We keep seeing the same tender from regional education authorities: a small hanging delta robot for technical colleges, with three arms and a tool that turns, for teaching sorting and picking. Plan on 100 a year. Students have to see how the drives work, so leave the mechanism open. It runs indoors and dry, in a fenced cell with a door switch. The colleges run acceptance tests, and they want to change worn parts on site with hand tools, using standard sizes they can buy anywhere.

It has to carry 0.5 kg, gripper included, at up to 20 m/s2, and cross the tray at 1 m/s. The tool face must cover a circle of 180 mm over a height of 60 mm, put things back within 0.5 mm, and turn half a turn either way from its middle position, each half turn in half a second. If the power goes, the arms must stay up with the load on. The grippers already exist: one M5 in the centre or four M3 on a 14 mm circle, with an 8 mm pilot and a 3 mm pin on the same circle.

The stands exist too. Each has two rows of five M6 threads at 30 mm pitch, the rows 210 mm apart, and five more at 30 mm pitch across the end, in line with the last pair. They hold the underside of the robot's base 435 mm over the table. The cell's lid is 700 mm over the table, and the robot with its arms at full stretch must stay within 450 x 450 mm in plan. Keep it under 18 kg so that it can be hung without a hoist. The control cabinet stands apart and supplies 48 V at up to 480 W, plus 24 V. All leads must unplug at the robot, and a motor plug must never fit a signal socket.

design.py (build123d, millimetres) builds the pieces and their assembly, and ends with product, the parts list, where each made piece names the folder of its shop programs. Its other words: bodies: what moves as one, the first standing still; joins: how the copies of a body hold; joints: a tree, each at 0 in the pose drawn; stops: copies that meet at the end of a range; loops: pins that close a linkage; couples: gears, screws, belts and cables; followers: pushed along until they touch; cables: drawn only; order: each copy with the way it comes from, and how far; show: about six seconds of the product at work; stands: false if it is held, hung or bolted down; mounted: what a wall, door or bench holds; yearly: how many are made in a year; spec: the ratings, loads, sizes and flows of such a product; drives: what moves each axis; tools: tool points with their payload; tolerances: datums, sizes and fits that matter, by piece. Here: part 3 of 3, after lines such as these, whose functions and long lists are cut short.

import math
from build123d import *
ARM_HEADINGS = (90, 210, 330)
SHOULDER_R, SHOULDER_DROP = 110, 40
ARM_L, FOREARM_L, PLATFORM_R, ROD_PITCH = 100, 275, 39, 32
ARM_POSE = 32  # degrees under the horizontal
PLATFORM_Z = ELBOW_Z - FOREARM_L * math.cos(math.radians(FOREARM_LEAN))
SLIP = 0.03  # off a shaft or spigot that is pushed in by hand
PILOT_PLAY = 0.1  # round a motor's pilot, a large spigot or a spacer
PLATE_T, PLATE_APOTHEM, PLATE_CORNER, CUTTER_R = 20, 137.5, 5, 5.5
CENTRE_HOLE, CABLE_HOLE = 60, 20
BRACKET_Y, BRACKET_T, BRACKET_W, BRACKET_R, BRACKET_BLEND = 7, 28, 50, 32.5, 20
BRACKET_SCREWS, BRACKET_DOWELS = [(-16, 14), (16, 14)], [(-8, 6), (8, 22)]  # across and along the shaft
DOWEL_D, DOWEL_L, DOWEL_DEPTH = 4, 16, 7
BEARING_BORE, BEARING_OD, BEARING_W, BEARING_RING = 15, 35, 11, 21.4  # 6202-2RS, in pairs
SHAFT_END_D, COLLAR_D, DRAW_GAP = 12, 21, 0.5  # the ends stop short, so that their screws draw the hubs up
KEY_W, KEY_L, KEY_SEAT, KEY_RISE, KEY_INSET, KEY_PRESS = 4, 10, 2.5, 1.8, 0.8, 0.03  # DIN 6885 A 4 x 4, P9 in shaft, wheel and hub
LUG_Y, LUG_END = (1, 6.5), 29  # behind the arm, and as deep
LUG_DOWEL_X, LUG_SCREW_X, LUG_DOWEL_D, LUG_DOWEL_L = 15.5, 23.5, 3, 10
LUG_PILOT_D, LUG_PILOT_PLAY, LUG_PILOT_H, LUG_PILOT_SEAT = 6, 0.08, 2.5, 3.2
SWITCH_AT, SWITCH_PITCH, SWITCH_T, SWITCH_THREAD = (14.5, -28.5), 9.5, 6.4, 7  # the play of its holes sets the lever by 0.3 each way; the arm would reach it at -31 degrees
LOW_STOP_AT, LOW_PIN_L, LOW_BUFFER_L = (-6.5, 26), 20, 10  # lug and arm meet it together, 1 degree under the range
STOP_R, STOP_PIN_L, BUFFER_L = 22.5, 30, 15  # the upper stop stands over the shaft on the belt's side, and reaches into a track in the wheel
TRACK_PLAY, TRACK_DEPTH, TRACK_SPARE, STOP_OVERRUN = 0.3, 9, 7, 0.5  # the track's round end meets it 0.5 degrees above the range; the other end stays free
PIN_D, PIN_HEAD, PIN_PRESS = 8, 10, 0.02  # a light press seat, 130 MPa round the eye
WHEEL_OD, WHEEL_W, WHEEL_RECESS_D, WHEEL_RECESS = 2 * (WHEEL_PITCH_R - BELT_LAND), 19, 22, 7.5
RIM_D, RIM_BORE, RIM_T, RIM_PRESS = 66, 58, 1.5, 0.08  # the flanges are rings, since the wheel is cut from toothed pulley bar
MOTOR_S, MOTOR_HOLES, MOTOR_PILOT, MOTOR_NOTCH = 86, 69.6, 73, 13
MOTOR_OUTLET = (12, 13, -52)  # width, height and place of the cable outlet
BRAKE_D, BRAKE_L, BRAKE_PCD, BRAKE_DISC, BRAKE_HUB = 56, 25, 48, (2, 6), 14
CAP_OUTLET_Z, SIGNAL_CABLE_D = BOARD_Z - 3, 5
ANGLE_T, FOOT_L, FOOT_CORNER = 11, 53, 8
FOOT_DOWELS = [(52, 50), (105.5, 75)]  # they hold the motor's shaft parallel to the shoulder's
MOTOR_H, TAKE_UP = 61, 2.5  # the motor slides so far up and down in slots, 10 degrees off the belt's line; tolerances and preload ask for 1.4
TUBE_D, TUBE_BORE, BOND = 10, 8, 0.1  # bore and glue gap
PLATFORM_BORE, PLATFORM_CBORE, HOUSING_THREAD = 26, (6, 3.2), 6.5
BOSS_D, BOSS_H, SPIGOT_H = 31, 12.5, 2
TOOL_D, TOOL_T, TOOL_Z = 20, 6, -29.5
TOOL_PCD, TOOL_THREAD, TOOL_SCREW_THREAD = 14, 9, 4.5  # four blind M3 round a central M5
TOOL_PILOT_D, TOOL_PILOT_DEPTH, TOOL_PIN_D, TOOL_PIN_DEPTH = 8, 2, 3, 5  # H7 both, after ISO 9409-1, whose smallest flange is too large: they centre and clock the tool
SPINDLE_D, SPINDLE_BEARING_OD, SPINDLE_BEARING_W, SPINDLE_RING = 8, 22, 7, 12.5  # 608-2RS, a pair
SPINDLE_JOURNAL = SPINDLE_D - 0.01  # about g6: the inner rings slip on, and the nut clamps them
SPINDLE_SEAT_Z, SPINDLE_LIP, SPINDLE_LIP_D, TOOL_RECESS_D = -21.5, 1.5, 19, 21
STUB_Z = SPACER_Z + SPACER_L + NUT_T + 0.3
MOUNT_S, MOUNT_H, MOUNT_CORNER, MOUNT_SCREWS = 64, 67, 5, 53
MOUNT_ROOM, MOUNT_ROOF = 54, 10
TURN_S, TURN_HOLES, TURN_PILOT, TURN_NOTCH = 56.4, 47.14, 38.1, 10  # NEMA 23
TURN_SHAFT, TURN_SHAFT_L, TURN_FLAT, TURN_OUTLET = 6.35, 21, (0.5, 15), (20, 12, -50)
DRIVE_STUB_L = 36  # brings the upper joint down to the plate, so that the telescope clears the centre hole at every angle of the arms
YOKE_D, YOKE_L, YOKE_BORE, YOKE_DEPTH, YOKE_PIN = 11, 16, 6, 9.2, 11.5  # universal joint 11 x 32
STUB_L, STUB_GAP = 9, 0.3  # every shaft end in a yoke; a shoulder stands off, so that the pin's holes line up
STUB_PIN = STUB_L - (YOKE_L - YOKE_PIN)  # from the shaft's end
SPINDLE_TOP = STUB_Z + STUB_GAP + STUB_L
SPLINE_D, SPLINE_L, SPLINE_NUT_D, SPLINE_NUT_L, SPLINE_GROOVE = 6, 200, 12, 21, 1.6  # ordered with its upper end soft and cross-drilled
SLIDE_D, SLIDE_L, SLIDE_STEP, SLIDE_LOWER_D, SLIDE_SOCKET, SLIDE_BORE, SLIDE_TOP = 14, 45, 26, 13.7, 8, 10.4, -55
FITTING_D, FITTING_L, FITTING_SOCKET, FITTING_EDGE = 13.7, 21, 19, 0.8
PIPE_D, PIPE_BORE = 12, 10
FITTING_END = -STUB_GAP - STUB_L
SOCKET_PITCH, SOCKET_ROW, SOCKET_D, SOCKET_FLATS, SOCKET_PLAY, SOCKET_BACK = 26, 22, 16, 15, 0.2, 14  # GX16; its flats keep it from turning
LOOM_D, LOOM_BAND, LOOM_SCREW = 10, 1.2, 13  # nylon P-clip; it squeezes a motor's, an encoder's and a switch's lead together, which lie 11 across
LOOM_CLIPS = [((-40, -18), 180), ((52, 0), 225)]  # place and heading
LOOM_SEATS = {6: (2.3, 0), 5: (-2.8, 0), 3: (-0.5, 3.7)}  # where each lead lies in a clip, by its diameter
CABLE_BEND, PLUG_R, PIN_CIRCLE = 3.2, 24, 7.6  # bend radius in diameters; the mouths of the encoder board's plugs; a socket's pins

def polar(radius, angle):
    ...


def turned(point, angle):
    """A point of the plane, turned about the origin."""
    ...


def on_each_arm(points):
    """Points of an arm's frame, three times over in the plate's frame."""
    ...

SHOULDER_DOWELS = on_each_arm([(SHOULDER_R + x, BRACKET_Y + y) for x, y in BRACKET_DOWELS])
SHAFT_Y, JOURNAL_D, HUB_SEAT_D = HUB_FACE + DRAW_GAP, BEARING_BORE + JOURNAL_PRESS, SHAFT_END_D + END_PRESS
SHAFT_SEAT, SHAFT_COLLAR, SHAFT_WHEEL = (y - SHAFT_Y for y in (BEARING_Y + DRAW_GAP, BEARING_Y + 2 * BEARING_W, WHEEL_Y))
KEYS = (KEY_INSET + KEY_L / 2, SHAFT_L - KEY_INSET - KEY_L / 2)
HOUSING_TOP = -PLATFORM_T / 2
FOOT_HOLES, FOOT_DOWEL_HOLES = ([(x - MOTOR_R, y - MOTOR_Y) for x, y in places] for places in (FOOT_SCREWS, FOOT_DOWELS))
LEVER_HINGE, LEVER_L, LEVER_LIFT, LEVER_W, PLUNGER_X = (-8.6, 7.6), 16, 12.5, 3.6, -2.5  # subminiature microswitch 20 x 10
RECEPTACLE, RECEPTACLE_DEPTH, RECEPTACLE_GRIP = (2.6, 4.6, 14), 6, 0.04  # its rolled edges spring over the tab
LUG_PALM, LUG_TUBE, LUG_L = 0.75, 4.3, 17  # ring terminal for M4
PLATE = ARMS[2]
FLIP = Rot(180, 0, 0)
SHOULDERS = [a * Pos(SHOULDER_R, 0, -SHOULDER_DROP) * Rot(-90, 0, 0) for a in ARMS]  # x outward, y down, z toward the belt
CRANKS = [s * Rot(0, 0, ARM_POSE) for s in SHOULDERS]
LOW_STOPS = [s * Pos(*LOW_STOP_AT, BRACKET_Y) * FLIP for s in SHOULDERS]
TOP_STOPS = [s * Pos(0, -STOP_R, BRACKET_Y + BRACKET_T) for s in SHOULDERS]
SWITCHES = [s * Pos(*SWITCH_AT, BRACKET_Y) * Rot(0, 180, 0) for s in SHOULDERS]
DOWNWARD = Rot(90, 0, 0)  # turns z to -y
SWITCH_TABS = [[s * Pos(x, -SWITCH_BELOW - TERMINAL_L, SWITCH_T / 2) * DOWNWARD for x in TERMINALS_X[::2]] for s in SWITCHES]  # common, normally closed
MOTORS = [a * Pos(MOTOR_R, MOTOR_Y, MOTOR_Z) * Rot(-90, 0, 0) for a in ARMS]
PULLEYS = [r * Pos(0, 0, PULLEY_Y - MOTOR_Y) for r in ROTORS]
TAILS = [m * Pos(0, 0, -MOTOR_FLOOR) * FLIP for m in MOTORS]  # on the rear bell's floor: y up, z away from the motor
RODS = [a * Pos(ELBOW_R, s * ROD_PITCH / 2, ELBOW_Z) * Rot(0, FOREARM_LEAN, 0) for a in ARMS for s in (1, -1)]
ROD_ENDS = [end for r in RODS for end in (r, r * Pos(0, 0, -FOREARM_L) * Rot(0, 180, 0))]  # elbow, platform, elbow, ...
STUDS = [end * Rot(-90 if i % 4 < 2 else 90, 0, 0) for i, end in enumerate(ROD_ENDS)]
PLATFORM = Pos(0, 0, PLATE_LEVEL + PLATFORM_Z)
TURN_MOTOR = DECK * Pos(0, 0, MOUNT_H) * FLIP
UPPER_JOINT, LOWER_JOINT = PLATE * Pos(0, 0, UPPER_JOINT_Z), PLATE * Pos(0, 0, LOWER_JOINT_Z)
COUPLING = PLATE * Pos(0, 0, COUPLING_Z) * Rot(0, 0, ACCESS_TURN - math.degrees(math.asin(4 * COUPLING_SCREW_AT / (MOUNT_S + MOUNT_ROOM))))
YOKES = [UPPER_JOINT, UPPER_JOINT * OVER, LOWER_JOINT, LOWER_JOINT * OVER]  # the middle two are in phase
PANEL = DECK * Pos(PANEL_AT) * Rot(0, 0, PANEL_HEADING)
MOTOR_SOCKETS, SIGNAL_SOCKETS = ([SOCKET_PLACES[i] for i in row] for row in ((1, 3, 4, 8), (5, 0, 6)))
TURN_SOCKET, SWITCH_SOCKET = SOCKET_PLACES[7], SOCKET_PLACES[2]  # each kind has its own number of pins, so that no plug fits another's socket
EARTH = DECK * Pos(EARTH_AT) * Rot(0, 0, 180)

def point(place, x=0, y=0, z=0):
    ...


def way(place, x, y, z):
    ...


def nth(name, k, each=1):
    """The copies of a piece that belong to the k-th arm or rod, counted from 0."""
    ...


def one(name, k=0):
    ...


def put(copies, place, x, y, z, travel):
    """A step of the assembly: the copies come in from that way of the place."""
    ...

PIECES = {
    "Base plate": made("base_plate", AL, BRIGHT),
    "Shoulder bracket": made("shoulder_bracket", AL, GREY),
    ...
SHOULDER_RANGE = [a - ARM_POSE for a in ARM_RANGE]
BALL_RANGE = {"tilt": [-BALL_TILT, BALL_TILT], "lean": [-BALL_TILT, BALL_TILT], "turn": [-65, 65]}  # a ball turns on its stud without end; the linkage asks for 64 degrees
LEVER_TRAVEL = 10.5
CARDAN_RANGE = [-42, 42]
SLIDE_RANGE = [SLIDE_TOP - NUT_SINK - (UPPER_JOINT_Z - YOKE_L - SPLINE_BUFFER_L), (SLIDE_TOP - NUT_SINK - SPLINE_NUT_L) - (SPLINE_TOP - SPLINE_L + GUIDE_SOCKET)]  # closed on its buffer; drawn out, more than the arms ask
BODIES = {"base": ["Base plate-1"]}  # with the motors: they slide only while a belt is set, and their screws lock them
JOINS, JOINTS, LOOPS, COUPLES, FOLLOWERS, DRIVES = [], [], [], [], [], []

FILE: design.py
for k in range(3):
    n = k + 1
    BODIES[f"arm {n}"] = [*[one(name, k) for name in ("Shoulder shaft", "Belt wheel", "Arm hub", "Upper arm", "Arm dowel", "Arm screw, thread lock", "Elbow pin")],
                          *[c for name in ("Shoulder bearing inner ring", "Key", "Wheel flange", "End washer", "End screw, thread lock") for c in nth(name, k, 2)], *nth("Ball link stud, thread lock", k, 4)[::2]]
    BODIES[f"rotor {n}"] = [*[one(name, k) for name in ("Motor rotor", "Motor pulley", "Brake disc", "Encoder magnet")], *nth("Pulley set screw, thread lock", k, 2)]
    BODIES[f"switch lever {n}"] = [one("Home switch lever", k)]
    JOINS += [[c, one(seat, k), "press"] for name, seat in (("Shoulder bearing inner ring", "Shoulder shaft"), ("Shoulder dowel", "Shoulder bracket"),
                                                            ("Key", "Shoulder shaft"), ("Wheel flange", "Belt wheel"), ("Switch receptacle", "Home switch")) for c in nth(name, k, 2)]
    JOINS += [[one(pin, k), one(seat, k), "press"] for pin, seat in (("Shoulder shaft", "Belt wheel"), ("Shoulder shaft", "Arm hub"), ("Arm dowel", "Arm hub"), ("Elbow pin", "Upper arm"),
                                                                     ("Stop pin", "Stop buffer"), ("Lower stop pin", "Lower stop buffer"))]
    JOINS += [[one(pin, k), one(seat, k), "glue"] for pin, seat in (("Arm hub", "Upper arm"), ("Arm dowel", "Upper arm"), ("Stop pin", "Shoulder bracket"), ("Lower stop pin", "Shoulder bracket"),
                                                                    ("Encoder magnet", "Motor rotor"))]  # retaining compound
    JOINS += [[c, "Base plate-1", "press"] for c in nth("Foot dowel", k, 2)] + [[one("Cable tie", k), one("Motor cap", k), "tie"]]
    JOINTS += [{"name": f"shoulder {n}", "type": "hinge", "on": "base", "moves": f"arm {n}", "at": point(SHOULDERS[k]), "axis": way(SHOULDERS[k], 0, 0, 1), "range": SHOULDER_RANGE},
               {"name": f"motor {n}", "type": "hinge", "on": "base", "moves": f"rotor {n}", "at": point(MOTORS[k]), "axis": way(MOTORS[k], 0, 0, 1)},
               {"name": f"home {n}", "type": "hinge", "on": "base", "moves": f"switch lever {n}", "at": point(SWITCHES[k], *LEVER_HINGE, SWITCH_T / 2), "axis": way(SWITCHES[k], 0, 0, -1), "range": [0, LEVER_TRAVEL]}]
    COUPLES += [{"follows": f"motor {n}", "drive": f"shoulder {n}", "between": [one("Motor pulley", k), one("Belt wheel", k)], "belt": one("Timing belt", k)}]
    FOLLOWERS += [{"joint": f"home {n}", "between": [one("Home switch lever", k), one("Arm hub", k)], "toward": -1}]
    DRIVES += [{"joint": f"shoulder {n}", "by": [one("Motor stator", k), one("Motor rotor", k)], "rated": 4, "peak": 6, "speed": 720, "brake": True}]

for j in range(6):
    rod = f"forearm {j + 1}"
    BODIES[rod] = [one("Forearm tube", j), *nth("Tube sleeve", j, 2), *nth("Ball link socket, thread lock", j, 2)]
    JOINS += [[one("Forearm tube", j), c, "glue"] for c in nth("Tube sleeve", j, 2)]
    JOINTS += [{"name": f"elbow {j + 1}", "type": "ball", "on": f"arm {j // 2 + 1}", "moves": rod, "at": point(RODS[j]), "axis": way(RODS[j], 0, 1, 0), "range": BALL_RANGE}]
    LOOPS += [{"type": "ball", "between": [rod, "platform"], "at": point(RODS[j], z=-FOREARM_L)}] if j else []
BODIES |= {
    "platform": ["Platform-1", "Spindle housing-1", "Spindle shim-1", "Spindle circlip-1", *nth("Housing screw, thread lock", 0, 4), *nth("Spindle bearing outer ring", 0, 2), *nth("Ball link stud, thread lock", 0, 12)[1::2]],
    "turn rotor": ["Turn motor rotor-1", "Coupling-1", *nth("Coupling screw, thread lock", 0, 2), "Drive stub-1", "Upper joint motor yoke-1", "Yoke spring pin-1"],
    "upper cross": ["Upper joint cross-1"],
    "spline shaft": ["Upper joint shaft yoke-1", "Yoke spring pin-2", "Spline shaft-1", "Telescope buffer-1", "Rod guide-1", "Guide screw, thread lock-1"],
    "telescope tube": ["Spline nut-1", "Slide sleeve-1", "Telescope tube-1", "Tube fitting-1", "Lower joint tube yoke-1", "Yoke spring pin-3"],
    "lower cross": ["Lower joint cross-1"],
    "spindle": ["Lower joint spindle yoke-1", "Yoke spring pin-4", "Tool spindle-1", "Spindle spacer-1", "Spindle nut, thread lock-1", *nth("Spindle bearing inner ring", 0, 2)],
}
JOINS += [["Coupling-1", "Turn motor rotor-1", "clamp"], ["Coupling-1", "Drive stub-1", "clamp"], ["Spline shaft-1", "Telescope buffer-1", "press"]]
JOINS += [[one("Yoke spring pin", i), c, "press"] for i, pair in enumerate((("Upper joint motor yoke-1", "Drive stub-1"), ("Upper joint shaft yoke-1", "Spline shaft-1"),
                                                                            ("Lower joint tube yoke-1", "Tube fitting-1"), ("Lower joint spindle yoke-1", "Tool spindle-1"))) for c in pair]
JOINS += [["Spline nut-1", "Slide sleeve-1", "glue"], ["Telescope tube-1", "Slide sleeve-1", "glue"], ["Telescope tube-1", "Tube fitting-1", "glue"]]  # the telescope is changed as a whole
JOINTS += [
    {"name": "wrist", "type": "ball", "on": "forearm 1", "moves": "platform", "at": point(RODS[0], z=-FOREARM_L), "axis": way(RODS[0], 0, 1, 0), "range": BALL_RANGE},
    {"name": "axis 4", "type": "hinge", "on": "base", "moves": "turn rotor", "at": point(UPPER_JOINT), "axis": [0, 0, 1], "range": [-180, 180]},
    {"name": "upper pin a", "type": "hinge", "on": "turn rotor", "moves": "upper cross", "at": point(UPPER_JOINT), "axis": way(PLATE, 1, 0, 0), "range": CARDAN_RANGE},
    {"name": "upper pin b", "type": "hinge", "on": "upper cross", "moves": "spline shaft", "at": point(UPPER_JOINT), "axis": way(PLATE, 0, 1, 0), "range": CARDAN_RANGE},
    {"name": "telescope", "type": "slide", "on": "spline shaft", "moves": "telescope tube", "at": point(PLATE, z=SLIDE_TOP), "axis": [0, 0, -1], "range": SLIDE_RANGE},
    {"name": "lower pin b", "type": "hinge", "on": "telescope tube", "moves": "lower cross", "at": point(LOWER_JOINT), "axis": way(PLATE, 0, 1, 0), "range": CARDAN_RANGE},
    {"name": "lower pin a", "type": "hinge", "on": "lower cross", "moves": "spindle", "at": point(LOWER_JOINT), "axis": way(PLATE, 1, 0, 0), "range": CARDAN_RANGE},
]
LOOPS += [{"between": ["spindle", "platform"], "at": point(PLATFORM, z=SPINDLE_SEAT_Z + i * SPINDLE_BEARING_W), "axis": [0, 0, 1]} for i in (0.5, 1.5)]  # its two bearings
DRIVES += [{"joint": "axis 4", "by": ["Turn motor stator-1", "Turn motor rotor-1"], "rated": 0.4, "peak": 0.8, "speed": 720, "brake": False}]


def shoulder_steps(k):
    s, c = SHOULDERS[k], CRANKS[k]
    outer, inner, keys, rims, washers, screws = (nth(name, k, 2) for name in ("Shoulder bearing outer ring", "Shoulder bearing inner ring", "Key", "Wheel flange", "End washer", "End screw, thread lock"))
    return [{"group": f"wheel {k + 1}", "steps": [{"put": [one("Belt wheel", k)]}, put(rims[:1], s, 0, 0, -1, 10), put(rims[1:], s, 0, 0, 1, 10)]},
            {"group": f"upper arm {k + 1}", "steps": [{"put": [one("Upper arm", k)]}, put([one("Elbow pin", k)], s, 0, 0, 1, 20)]},
            {"group": f"hub {k + 1}", "steps": [{"put": [one("Arm hub", k)]}, put([one("Arm dowel", k)], s, 0, 0, -1, 15), put([f"@upper arm {k + 1}"], s, 0, 0, -1, 15),
                                                put([one("Arm screw, thread lock", k)], s, 0, 0, -1, 15)]},  # the dowel clocks the arm as it goes on; the screw is tightened to 3 N m while the compound is wet
            {"group": f"shoulder {k + 1}", "steps": [
                {"put": [one("Shoulder bracket", k)]}, put(nth("Shoulder dowel", k, 2), s, 0, -1, 0, 15),
                *[put([one(name, k)], TOP_STOPS[k], 0, 0, 1, 20) for name in ("Stop pin", "Stop buffer")], *[put([one(name, k)], LOW_STOPS[k], 0, 0, 1, 15) for name in ("Lower stop pin", "Lower stop buffer")],
                *[put([outer[i], inner[i]], s, 0, 0, -1, 35) for i in (0, 1)], *[put([one(name, k)], s, 0, 0, -1, 15) for name in ("Shoulder shim", "Shoulder circlip")],
                put([one("Shoulder shaft", k)], s, 0, 0, 1, 50), put(keys, c, 1, 0, 0, 8),
                put([f"@hub {k + 1}"], s, 0, 0, -1, 25), put([f"@wheel {k + 1}"], s, 0, 0, 1, 25),  # each is pressed on with the shaft's other end on the anvil, so that the balls take no force
                put(washers[:1], s, 0, 0, -1, 10), put(screws[:1], s, 0, 0, -1, 20), put(washers[1:], s, 0, 0, 1, 15), put(screws[1:], s, 0, 0, 1, 25),
                put([one("Home switch", k), one("Home switch lever", k)], s, 0, 0, -1, 25), put(nth("Switch screw, thread lock", k, 2), s, 0, 0, -1, 25)]},
            put([f"@shoulder {k + 1}"], PLATE, 0, 0, -1, 30), put(nth("Shoulder screw", k, 2), PLATE, 0, 0, 1, 35), put(nth("Switch receptacle", k, 2), PLATE, 0, 0, 1, 30)]


def bracket_steps(k):
    return [put(nth("Foot dowel", k, 2), PLATE, 0, 0, 1, 15), put([one("Motor bracket", k)], PLATE, 0, 0, 1, 30), put(nth("Foot washer", k, 3), PLATE, 0, 0, 1, 20), put(nth("Foot screw", k, 3), PLATE, 0, 0, 1, 30)]


def motor_steps(k):
    m, t = MOTORS[k], TAILS[k]
    return [{"group": f"motor {k + 1}", "steps": [
        {"put": [one(name, k) for name in ("Motor end bells", "Motor stator", "Motor rotor")]}, put([one("Motor pulley", k)], m, 0, 0, 1, 35),
        *[put([screw], PULLEYS[k], *polar(1, a), 0, 10) for screw, a in zip(nth("Pulley set screw, thread lock", k, 2), (0, 90))],
        put([one("Brake body", k), one("Brake disc", k)], t, 0, 0, 1, 40), put(nth("Brake screw, thread lock", k, 3), t, 0, 0, 1, 40), put([one("Encoder magnet", k)], t, 0, 0, 1, 10),
        put(nth("Standoff", k, 3), t, 0, 0, 1, 15), put([one("Encoder board", k)], t, 0, 0, 1, 10), put(nth("Board screw, thread lock", k, 3), t, 0, 0, 1, 15),
        put([one("Motor cap", k)], t, 0, 0, 1, 45), put(nth("Cap screw, thread lock", k, 3), t, 0, 0, 1, 50), {"put": [one("Cable tie", k)], "in_place": "tied"}]},
        {"put": [one("Timing belt", k)], "in_place": "threaded"},  # slack, over the wheel's flange and up through the plate; the pulley then slides into its loop, so that its cords are never bent edgewise
        {"put": [f"@motor {k + 1}"], "path": [way(m, 0, 0, -35), [0, 0, 130]]}, put(nth("Motor washer", k, 4), m, 0, 0, 1, 5), put(nth("Motor screw", k, 4), m, 0, 0, 1, 22),
        put([one("Tension screw, thread lock", k)], PLATE, 0, 0, -1, 45)]  # it lifts the motor to 140 N a strand; then the motor's screws are drawn tight


def forearm_steps(j):
    ends = [(i, ROD_ENDS[i]) for i in (2 * j, 2 * j + 1)]
    return [*[{"group": f"rod end {i + 1}", "steps": [{"put": [one("Tube sleeve", i)]}, put([one("Ball link socket, thread lock", i), one("Ball link stud, thread lock", i)], end, 0, 0, 1, 12)]} for i, end in ends],
            {"group": f"rod {j + 1}", "steps": [{"put": [one("Forearm tube", j)]}, *[put([f"@rod end {i + 1}"], end, 0, 0, 1, 25) for i, end in ends]]},  # bonded in a jig that sets length and eyes
            put([f"@rod {j + 1}"], STUDS[2 * j], 0, 0, 1, 12)]  # its two studs turn in their sockets, and are screwed in by turns


def pin_step(i):
    return put([one("Yoke spring pin", i)], YOKES[i], 0, -1, 0, 20)  # pressed in with the yoke in a V-block


ORDER = [
    {"put": ["Base plate-1"]},
    *[step for k in range(3) for step in shoulder_steps(k)],
    put(["Turn motor mount-1"], PLATE, 0, 0, 1, 20), put(nth("Mount screw", 0, 4), PLATE, 0, 0, -1, 35),
    put(["Turn motor end bells-1", "Turn motor stator-1", "Turn motor rotor-1"], PLATE, 0, 0, 1, 30), put(nth("Turn motor screw, thread lock", 0, 4), PLATE, 0, 0, 1, 80),
    *[step for k in range(3) for step in bracket_steps(k)],
    *[put(nth(name, 0, 2), PLATE, 0, 0, 1, 30) for name in ("Loom clip", "Clip washer", "Clip screw, thread lock")], put(["Earth lug-1"], PLATE, 0, 0, 1, 10), put(["Earth screw, thread lock-1"], PLATE, 0, 0, 1, 20),
    *[step for k in range(3) for step in motor_steps(k)],
    put(["Connector panel-1"], PLATE, 0, 0, 1, 30), put(nth("Panel screw, thread lock", 0, 2), PLATE, 0, 0, 1, 120),
    put([*nth("Motor socket", 0, 4), *nth("Encoder socket", 0, 3), "Turn encoder socket-1", "Switch socket-1"], PANEL, 0, -1, 0, 13), put(nth("Socket nut", 0, 9), PANEL, 0, 1, 0, 15),  # each is made up on its lead beforehand
    {"group": "platform", "steps": [
        {"put": ["Spindle housing-1"]}, *[put([one("Spindle bearing outer ring", i), one("Spindle bearing inner ring", i)], PLATE, 0, 0, 1, 25) for i in (0, 1)],
        put(["Spindle shim-1"], PLATE, 0, 0, 1, 12), put(["Spindle circlip-1"], PLATE, 0, 0, 1, 12),
        put(["Tool spindle-1"], PLATE, 0, 0, -1, 40), put(["Spindle spacer-1"], PLATE, 0, 0, 1, 22), put(["Spindle nut, thread lock-1"], PLATE, 0, 0, 1, 20),
        put(["Lower joint tube yoke-1", "Lower joint cross-1", "Lower joint spindle yoke-1"], PLATE, 0, 0, 1, 15), pin_step(3),
        put(["Platform-1"], PLATE, 0, 0, 1, 40), put(nth("Housing screw, thread lock", 0, 4), PLATE, 0, 0, 1, 15)]},
    {"group": "telescope", "steps": [
        {"put": ["Spline shaft-1", "Spline nut-1"]}, put(["Telescope buffer-1"], PLATE, 0, 0, 1, 20),
        put(["Upper joint motor yoke-1", "Upper joint cross-1", "Upper joint shaft yoke-1"], PLATE, 0, 0, 1, 15), pin_step(1), put(["Drive stub-1"], PLATE, 0, 0, 1, 15), pin_step(0),
        put(["Slide sleeve-1"], PLATE, 0, 0, -1, 135), put(["Rod guide-1"], PLATE, 0, 0, -1, 10), put(["Guide screw, thread lock-1"], PLATE, 0, 0, -1, 15),
        put(["Telescope tube-1"], PLATE, 0, 0, -1, 105), put(["Tube fitting-1"], PLATE, 0, 0, -1, 25),  # bonded in a jig that holds the pin holes of spline and fitting in one plane, so that the yokes are in phase
        put(["@platform"], PLATE, 0, 0, -1, 20), pin_step(2),
        put(["Coupling-1"], PLATE, 0, 0, 1, 20), put(["Coupling screw, thread lock-2"], COUPLING, 0, -1, 0, 20)]},
    put(["@telescope"], PLATE, 0, 0, -1, 90), put(["Coupling screw, thread lock-1"], COUPLING, 0, -1, 0, 40),  # both clamp screws are tightened to 1.5 N m
    *[step for j in range(6) for step in forearm_steps(j)],
]

TRAVEL_Z, PICK_Z, PICK_AT, PLACE_AT = PLATFORM_Z + 40, PLATFORM_Z + 2, (-85, -30), (85, 30)


def pose(x, y, z, turn):
    """The axes' values that bring the platform's middle to that point under the plate."""
    move = {"axis 4": turn}
    for k, heading in enumerate(ARM_HEADINGS):
        out, aside = turned((x, y), -heading)
        out, down = out + PLATFORM_R - SHOULDER_R, -z - SHOULDER_DROP
        reach = math.hypot(out, down)
        bend = math.acos((reach ** 2 + ARM_L ** 2 - FOREARM_L ** 2 + aside ** 2) / (2 * reach * ARM_L))
        move[f"shoulder {k + 1}"] = round(math.degrees(math.atan2(down, out) - bend) - ARM_POSE, 1)
    return move


SHOW = [{"move": pose(*at, z, turn), "seconds": seconds} for at, z, turn, seconds in (
    (PICK_AT, TRAVEL_Z, -90, 0.9), (PICK_AT, PICK_Z, -90, 0.6), (PICK_AT, TRAVEL_Z, -90, 0.6), ((0, 0), TRAVEL_Z + 20, 0, 0.7), (PLACE_AT, TRAVEL_Z, 120, 0.8), (PLACE_AT, PICK_Z, 120, 0.6), (PLACE_AT, TRAVEL_Z, 120, 0.6),
    ((0, 0), PLATFORM_Z, 0, 1))]


def cable(d, start, lead, corners, end, tail, finish="black rubber"):
    """Leaves the start along its z, bends round corners given in the plate's frame, and runs into the end against its z."""
    stops = [Vector(p) for p in (point(start), point(start, z=lead), *[point(PLATE, *c) for c in corners], *([point(end, z=tail)] if tail else []), point(end))]
    legs = [(b - a).normalized() for a, b in zip(stops, stops[1:])]
    run = [(stops[0], legs[0])]
    for corner, before, after in zip(stops[1:], legs, legs[1:]):
        half, radius = math.radians(before.get_angle(after)) / 2, CABLE_BEND * d
        run += [(corner - before * radius * math.tan(half), before), (corner + (after - before).normalized() * radius * (1 / math.cos(half) - 1), (before + after).normalized()), (corner + after * radius * math.tan(half), after)]
    return {"d": d, "finish": finish, "through": [["base", [round(c, 2) for c in at], [round(c, 3) for c in heading]] for at, heading in run + [(stops[-1], legs[-1])]]}


def in_clip(k, d, *along):
    """Corners on the line along which the lead of that diameter lies in a clip."""
    (x, y), heading = LOOM_CLIPS[k]
    aside, up = LOOM_SEATS[d]
    return [(x + dx, y + dy, PLATE_T + LOOM_BAND + LOOM_D / 2 + up) for dx, dy in (turned((aside, a), heading) for a in along)]


def cups(socket, pin=0):
    """Where the lead enters a socket's back shell, or one of the leads of the switch socket."""
    return socket * Pos(*polar(PIN_CIRCLE / 2 if pin else 0, 54 + 72 * pin), -SOCKET_BACK) * FLIP


MOTOR_LEADS = [m * Pos(-MOTOR_OUTLET[0] / 2, MOTOR_S / 2 + MOTOR_OUTLET[1] - 4, MOTOR_OUTLET[2]) * Rot(0, -90, 0) for m in MOTORS]
ENCODER_LEADS = [t * Pos(0, -PLUG_R, CAP_OUTLET_Z) * DOWNWARD for t in TAILS]
TURN_LEADS = [TURN_MOTOR * Pos(x, -TURN_S / 2 - TURN_OUTLET[1], TURN_OUTLET[2]) * DOWNWARD for x in (5, -5)]
SWITCH_LEADS = [[tab * Pos(0, 0, RECEPTACLE[2] - RECEPTACLE_DEPTH) for tab in tabs] for tabs in SWITCH_TABS]

# The cabinet stands apart and plugs into the panel. All wiring is fixed, and crosses no joint; a motor comes off with its leads and their sockets, by the sockets' nuts, and the encoder's lead stays tied to its cap
# 48 V supply, fused at 10 A, through the two contactors of the emergency stop and the cell's door switch: four closed-loop stepper drives; 4 x 0.75 mm2 from each motor socket (5 A a pin)
# At a stop the drives brake along the path, and the safety relay opens the contactors 0.1 s later
# The shoulders' drives are set to 2.1 N m, which is 190 N in the belt, and can give no more than 3.2 A a phase, which is 2.7 N m and 245 N; axis 4 takes 3 A
# 24 V, 2 A supply, through the emergency stop: the drives' brake outputs, 0.25 A each, fused at 0.5 A; pins 9 and 10 of each shoulder's encoder socket, through its board with the two-way 33 V suppressor, to the brake's coil
# 24 V, the same supply, always on, fused at 0.5 A: from pin 3 of the switch socket to the common tab of each switch, and from its normally closed tab over pin 1, 2 or 4 to a home input, 10 mA; 2 x 0.25 mm2
# 5 V from that 24 V, always on, limited to 0.2 A for each encoder, on pins 1 and 2 of its socket; A and B go to the drive as RS-422 pairs on pins 3 to 6, and axis 4 homes on its index, pin 7; 5 x 2 x 0.08 mm2, screened
# A shoulder's encoder also sends the controller its absolute angle, as a pulse width on pins 7 and 8: 4096 steps a motor's turn, which is 126 degrees of an arm that has 112 between its pressed buffers
# Its zero is set at the zeroing gauge, and its error is mapped against the motor's full steps. The home switches only check that no belt has jumped, one arm rising at a time
# Earth: pin 5 of the switch socket to the lug on a bare spot of the plate, 0.75 mm2
CABLES = [
    cable(6, MOTOR_LEADS[0], 13, [(26, 71, 34), (47, 81, 38)], cups(MOTOR_SOCKETS[0]), 12),
    cable(6, MOTOR_LEADS[1], 20, [*in_clip(0, 6, 12, -40), (-25, 40, 28), (17, 52, 36), (44, 70, 51), (55, 92, 63)], cups(MOTOR_SOCKETS[1]), 5),
    cable(6, MOTOR_LEADS[2], 12.3, [*in_clip(1, 6, -14), (32, 43, 37), (65, 79, 58)], cups(MOTOR_SOCKETS[2]), 10),
    cable(6, TURN_LEADS[0], 15, [(48, 73, 127)], cups(MOTOR_SOCKETS[3]), 13),
    cable(SIGNAL_CABLE_D, ENCODER_LEADS[0], 35, [(41, 90, 24), (49, 87, 86)], cups(SIGNAL_SOCKETS[0]), 15),  # its loop takes up the motor's slide
    cable(SIGNAL_CABLE_D, ENCODER_LEADS[1], 34, [(-69, -80, 23), (-42, -66, 23), *in_clip(0, 5, 14, -11), (-35, 2, 32), (-38, 31, 41), (3, 54, 44), (19, 78, 43)], cups(SIGNAL_SOCKETS[1]), 10),
    cable(SIGNAL_CABLE_D, ENCODER_LEADS[2], 33, [(77, -20, 23), *in_clip(1, 5, 7, -10), (41, 30, 28), (42, 56, 71), (66, 76, 90)], cups(SIGNAL_SOCKETS[2]), 9),
    cable(SIGNAL_CABLE_D, TURN_LEADS[1], 16, [(38, 88, 127)], cups(TURN_SOCKET), 8),
    cable(3, SWITCH_LEADS[0][1], 13, [(-22, 99, 29), (12, 87, 22), (66, 87, 26)], cups(SWITCH_SOCKET, 1), 6),
    cable(3, SWITCH_LEADS[1][1], 14, [(-40, -51, 31), *in_clip(0, 3, 11, -9), (-43, 18, 34), (-24, 44, 33), (11, 70, 25), (34, 81, 24), (70, 93, 40)], cups(SWITCH_SOCKET, 2), 4),
    cable(3, SWITCH_LEADS[2][1], 14, [(80, -8, 33), *in_clip(1, 3, 9, -8), (36, 24, 37), (33, 42, 47), (60, 58, 39), (78, 81, 45)], cups(SWITCH_SOCKET, 4), 2),
    *[cable(1.2, common, 4, [], closed * Pos(0, 0, 4.5), 0) for common, closed in SWITCH_LEADS],  # the second core, to the common tab
    *[cable(1.2, t * Pos(x, BRAKE_D / 2 + 0.6, BRAKE_L - 8), 13.5, [], t * Pos(x, PLUG_R, BRAKE_L + 5.5), 0, finish) for t in TAILS for x, finish in ((-0.7, "red plastic"), (0.7, "blue plastic"))],
    cable(2, EARTH * Pos(LUG_L, 0, LUG_TUBE / 2) * Rot(0, 90, 0), 5, [(80, 93, 31)], cups(SWITCH_SOCKET, 5), 7, "green plastic"),
]


def fit(at, size, **more):
    """A round face and its band, about the size as drawn."""
    return {"at": list(at), "size": size, **more}


def keyway(out, z, place=0.008):
    """Both flanks of a keyway, that far outside the shaft's end."""
    return [{"at": [SHAFT_END_D / 2 + out, s * (KEY_W - KEY_PRESS) / 2, z], "place": place} for s in (-1, 1)]


FITS = {
    "Base plate": [*[fit((*p, PLATE_T / 2), "H7", position=0.03) for p in SHOULDER_DOWELS], *[fit((*p, PLATE_T - DOWEL_DEPTH / 2), "H7", position=0.03) for p in on_each_arm(FOOT_DOWELS)], fit((0, 0, PLATE_T / 2), "H9")],
    "Shoulder bracket": [fit((0, 0, BRACKET_T / 2), "H7", ra=0.8), *[fit((x, DOWEL_DEPTH / 2 - SHOULDER_DROP, z), "H7", position=0.03) for x, z in BRACKET_DOWELS],
                         fit((*LOW_STOP_AT, 5), "H7"), fit((0, -STOP_R, BRACKET_T - 5), "H7")],
    "Shoulder shaft": [fit((JOURNAL_D / 2, 0, SHAFT_COLLAR - BEARING_W), "js5", ra=0.4), *[fit((-HUB_SEAT_D / 2, 0, z), "js5", ra=0.4) for z in KEYS], *[flank for z in KEYS for flank in keyway(-KEY_SEAT / 2, z, 0.012)]],
    "Belt wheel": [*[fit(((RIM_BORE + RIM_PRESS) / 2, 0, z), "js7") for z in (RIM_T - 0.5, WHEEL_W - RIM_T + 0.5)], fit((-SHAFT_END_D / 2, 0, TRACK_DEPTH / 2), "H6"), *keyway(KEY_RISE / 2, TRACK_DEPTH / 2)],
    "Wheel flange": [fit((RIM_BORE / 2, 0, RIM_T / 2), "JS7")],
    "Arm hub": [fit((-SHAFT_END_D / 2, 0, 0), "H6"), *keyway(KEY_RISE / 2, 0), fit((LUG_SCREW_X + (LUG_PILOT_D - LUG_PILOT_PLAY) / 2, 0, LUG_Y[0] - LUG_PILOT_H / 2), "js7", position=0.025),
                fit((LUG_DOWEL_X, 0, sum(LUG_Y) / 2), "H7", position=0.02)],
    "Upper arm": [fit((LUG_SCREW_X + LUG_PILOT_D / 2, 0, LUG_Y[0] - LUG_PILOT_H / 2), "H7", position=0.02), fit((LUG_DOWEL_X, 0, -1), "H7", position=0.02), fit((ARM_L, 0, 0), "H6", position=0.05)],
    "Elbow pin": [fit(((PIN_D + PIN_PRESS) / 2, 0, 0), "js6")],
    "Platform": [fit((0, 0, 0), "H8")],
    "Spindle housing": [fit((0, 0, SPINDLE_SEAT_Z + SPINDLE_BEARING_W), "H6", ra=0.8), fit((PLATFORM_BORE / 2 - SLIP, 0, HOUSING_TOP + SPIGOT_H / 2), "js8")],
    "Tool spindle": [fit((SPINDLE_JOURNAL / 2, 0, SPINDLE_SEAT_Z + SPINDLE_BEARING_W), "js6", ra=0.8), fit(((YOKE_BORE - SLIP) / 2, 0, STUB_Z + STUB_L / 2), "js7"), fit((0, -2, SPINDLE_TOP - STUB_PIN), "H12", position=0.1),
                     fit((TOOL_PILOT_D / 2, 0, TOOL_Z + TOOL_PILOT_DEPTH / 2), "H7"), fit((TOOL_PCD / 2, 0, TOOL_Z + TOOL_PIN_DEPTH / 2), "H7", position=0.05)],
    "Slide sleeve": [fit(((SPLINE_NUT_D + BOND) / 2, 0, -SLIDE_STEP), "JS9"), fit(((PIPE_D + BOND) / 2, 0, SLIDE_SOCKET / 2 - SLIDE_L), "JS9")],
    "Tube fitting": [fit(((YOKE_BORE - SLIP) / 2, 0, -STUB_L / 2), "js7"), fit((0, -2, FITTING_END + STUB_PIN), "H12", position=0.1), fit(((PIPE_D + BOND) / 2, 0, FITTING_L / 2), "JS9")],
    "Drive stub": [fit((YOKE_BORE / 2, 0, DRIVE_STUB_L / 2), "h9"), fit((0, -2, STUB_PIN), "H12", position=0.1)],
    "Motor bracket": [*[fit((*p, ANGLE_T / 2), "H7", position=0.03) for p in FOOT_DOWEL_HOLES], *[{"at": [s * (MOTOR_PILOT + PILOT_PLAY) / 2, ANGLE_T / 2, MOTOR_H], "place": 0.04} for s in (-1, 1)]],
    "Turn motor mount": [fit((0, 0, MOUNT_H - MOUNT_ROOF / 2), "JS8"), fit(((CENTRE_HOLE - PILOT_PLAY) / 2, 0, -SPIGOT_H / 2), "js9")],
}

product = {
    "name": "Four-axis delta picking robot",
    "yearly": 100,
    "stands": False,
    "mounted": ["Base plate-1"],
    "pieces": PIECES,
    "bodies": BODIES,
    "joins": JOINS,
    "joints": JOINTS,
    "stops": [{"joint": "telescope", "at": SLIDE_RANGE[0], "between": ["Spline nut-1", "Telescope buffer-1"]}, {"joint": "telescope", "at": SLIDE_RANGE[1], "between": ["Spline nut-1", "Rod guide-1"]}],
    "loops": LOOPS,
    "couples": COUPLES,
    "followers": FOLLOWERS,
    "drives": DRIVES,
    "tools": [{"on": "Tool spindle-1", "at": point(PLATFORM, z=TOOL_Z), "payload_kg": 0.5}],
    "cables": CABLES,
    "order": ORDER,
    "show": SHOW,
    "tolerances": {name: {"general": "ISO 2768-mK", "features": features} for name, features in FITS.items()},
    "spec": {
        "grams": 15000,
        "volts": 48,
        "watts": 480,  # the rating of the supply
        "loads": [{"on": "Tool spindle-1", "newtons": 15}],  # the payload at 20 m/s2 upward
        "mates": [["Tool spindle-1", "M5"], ["Tool spindle-1", f"PCD {TOOL_PCD}"], ["Motor bracket-1", "NEMA 34"], ["Turn motor mount-1", "NEMA 23"]],
    },
}
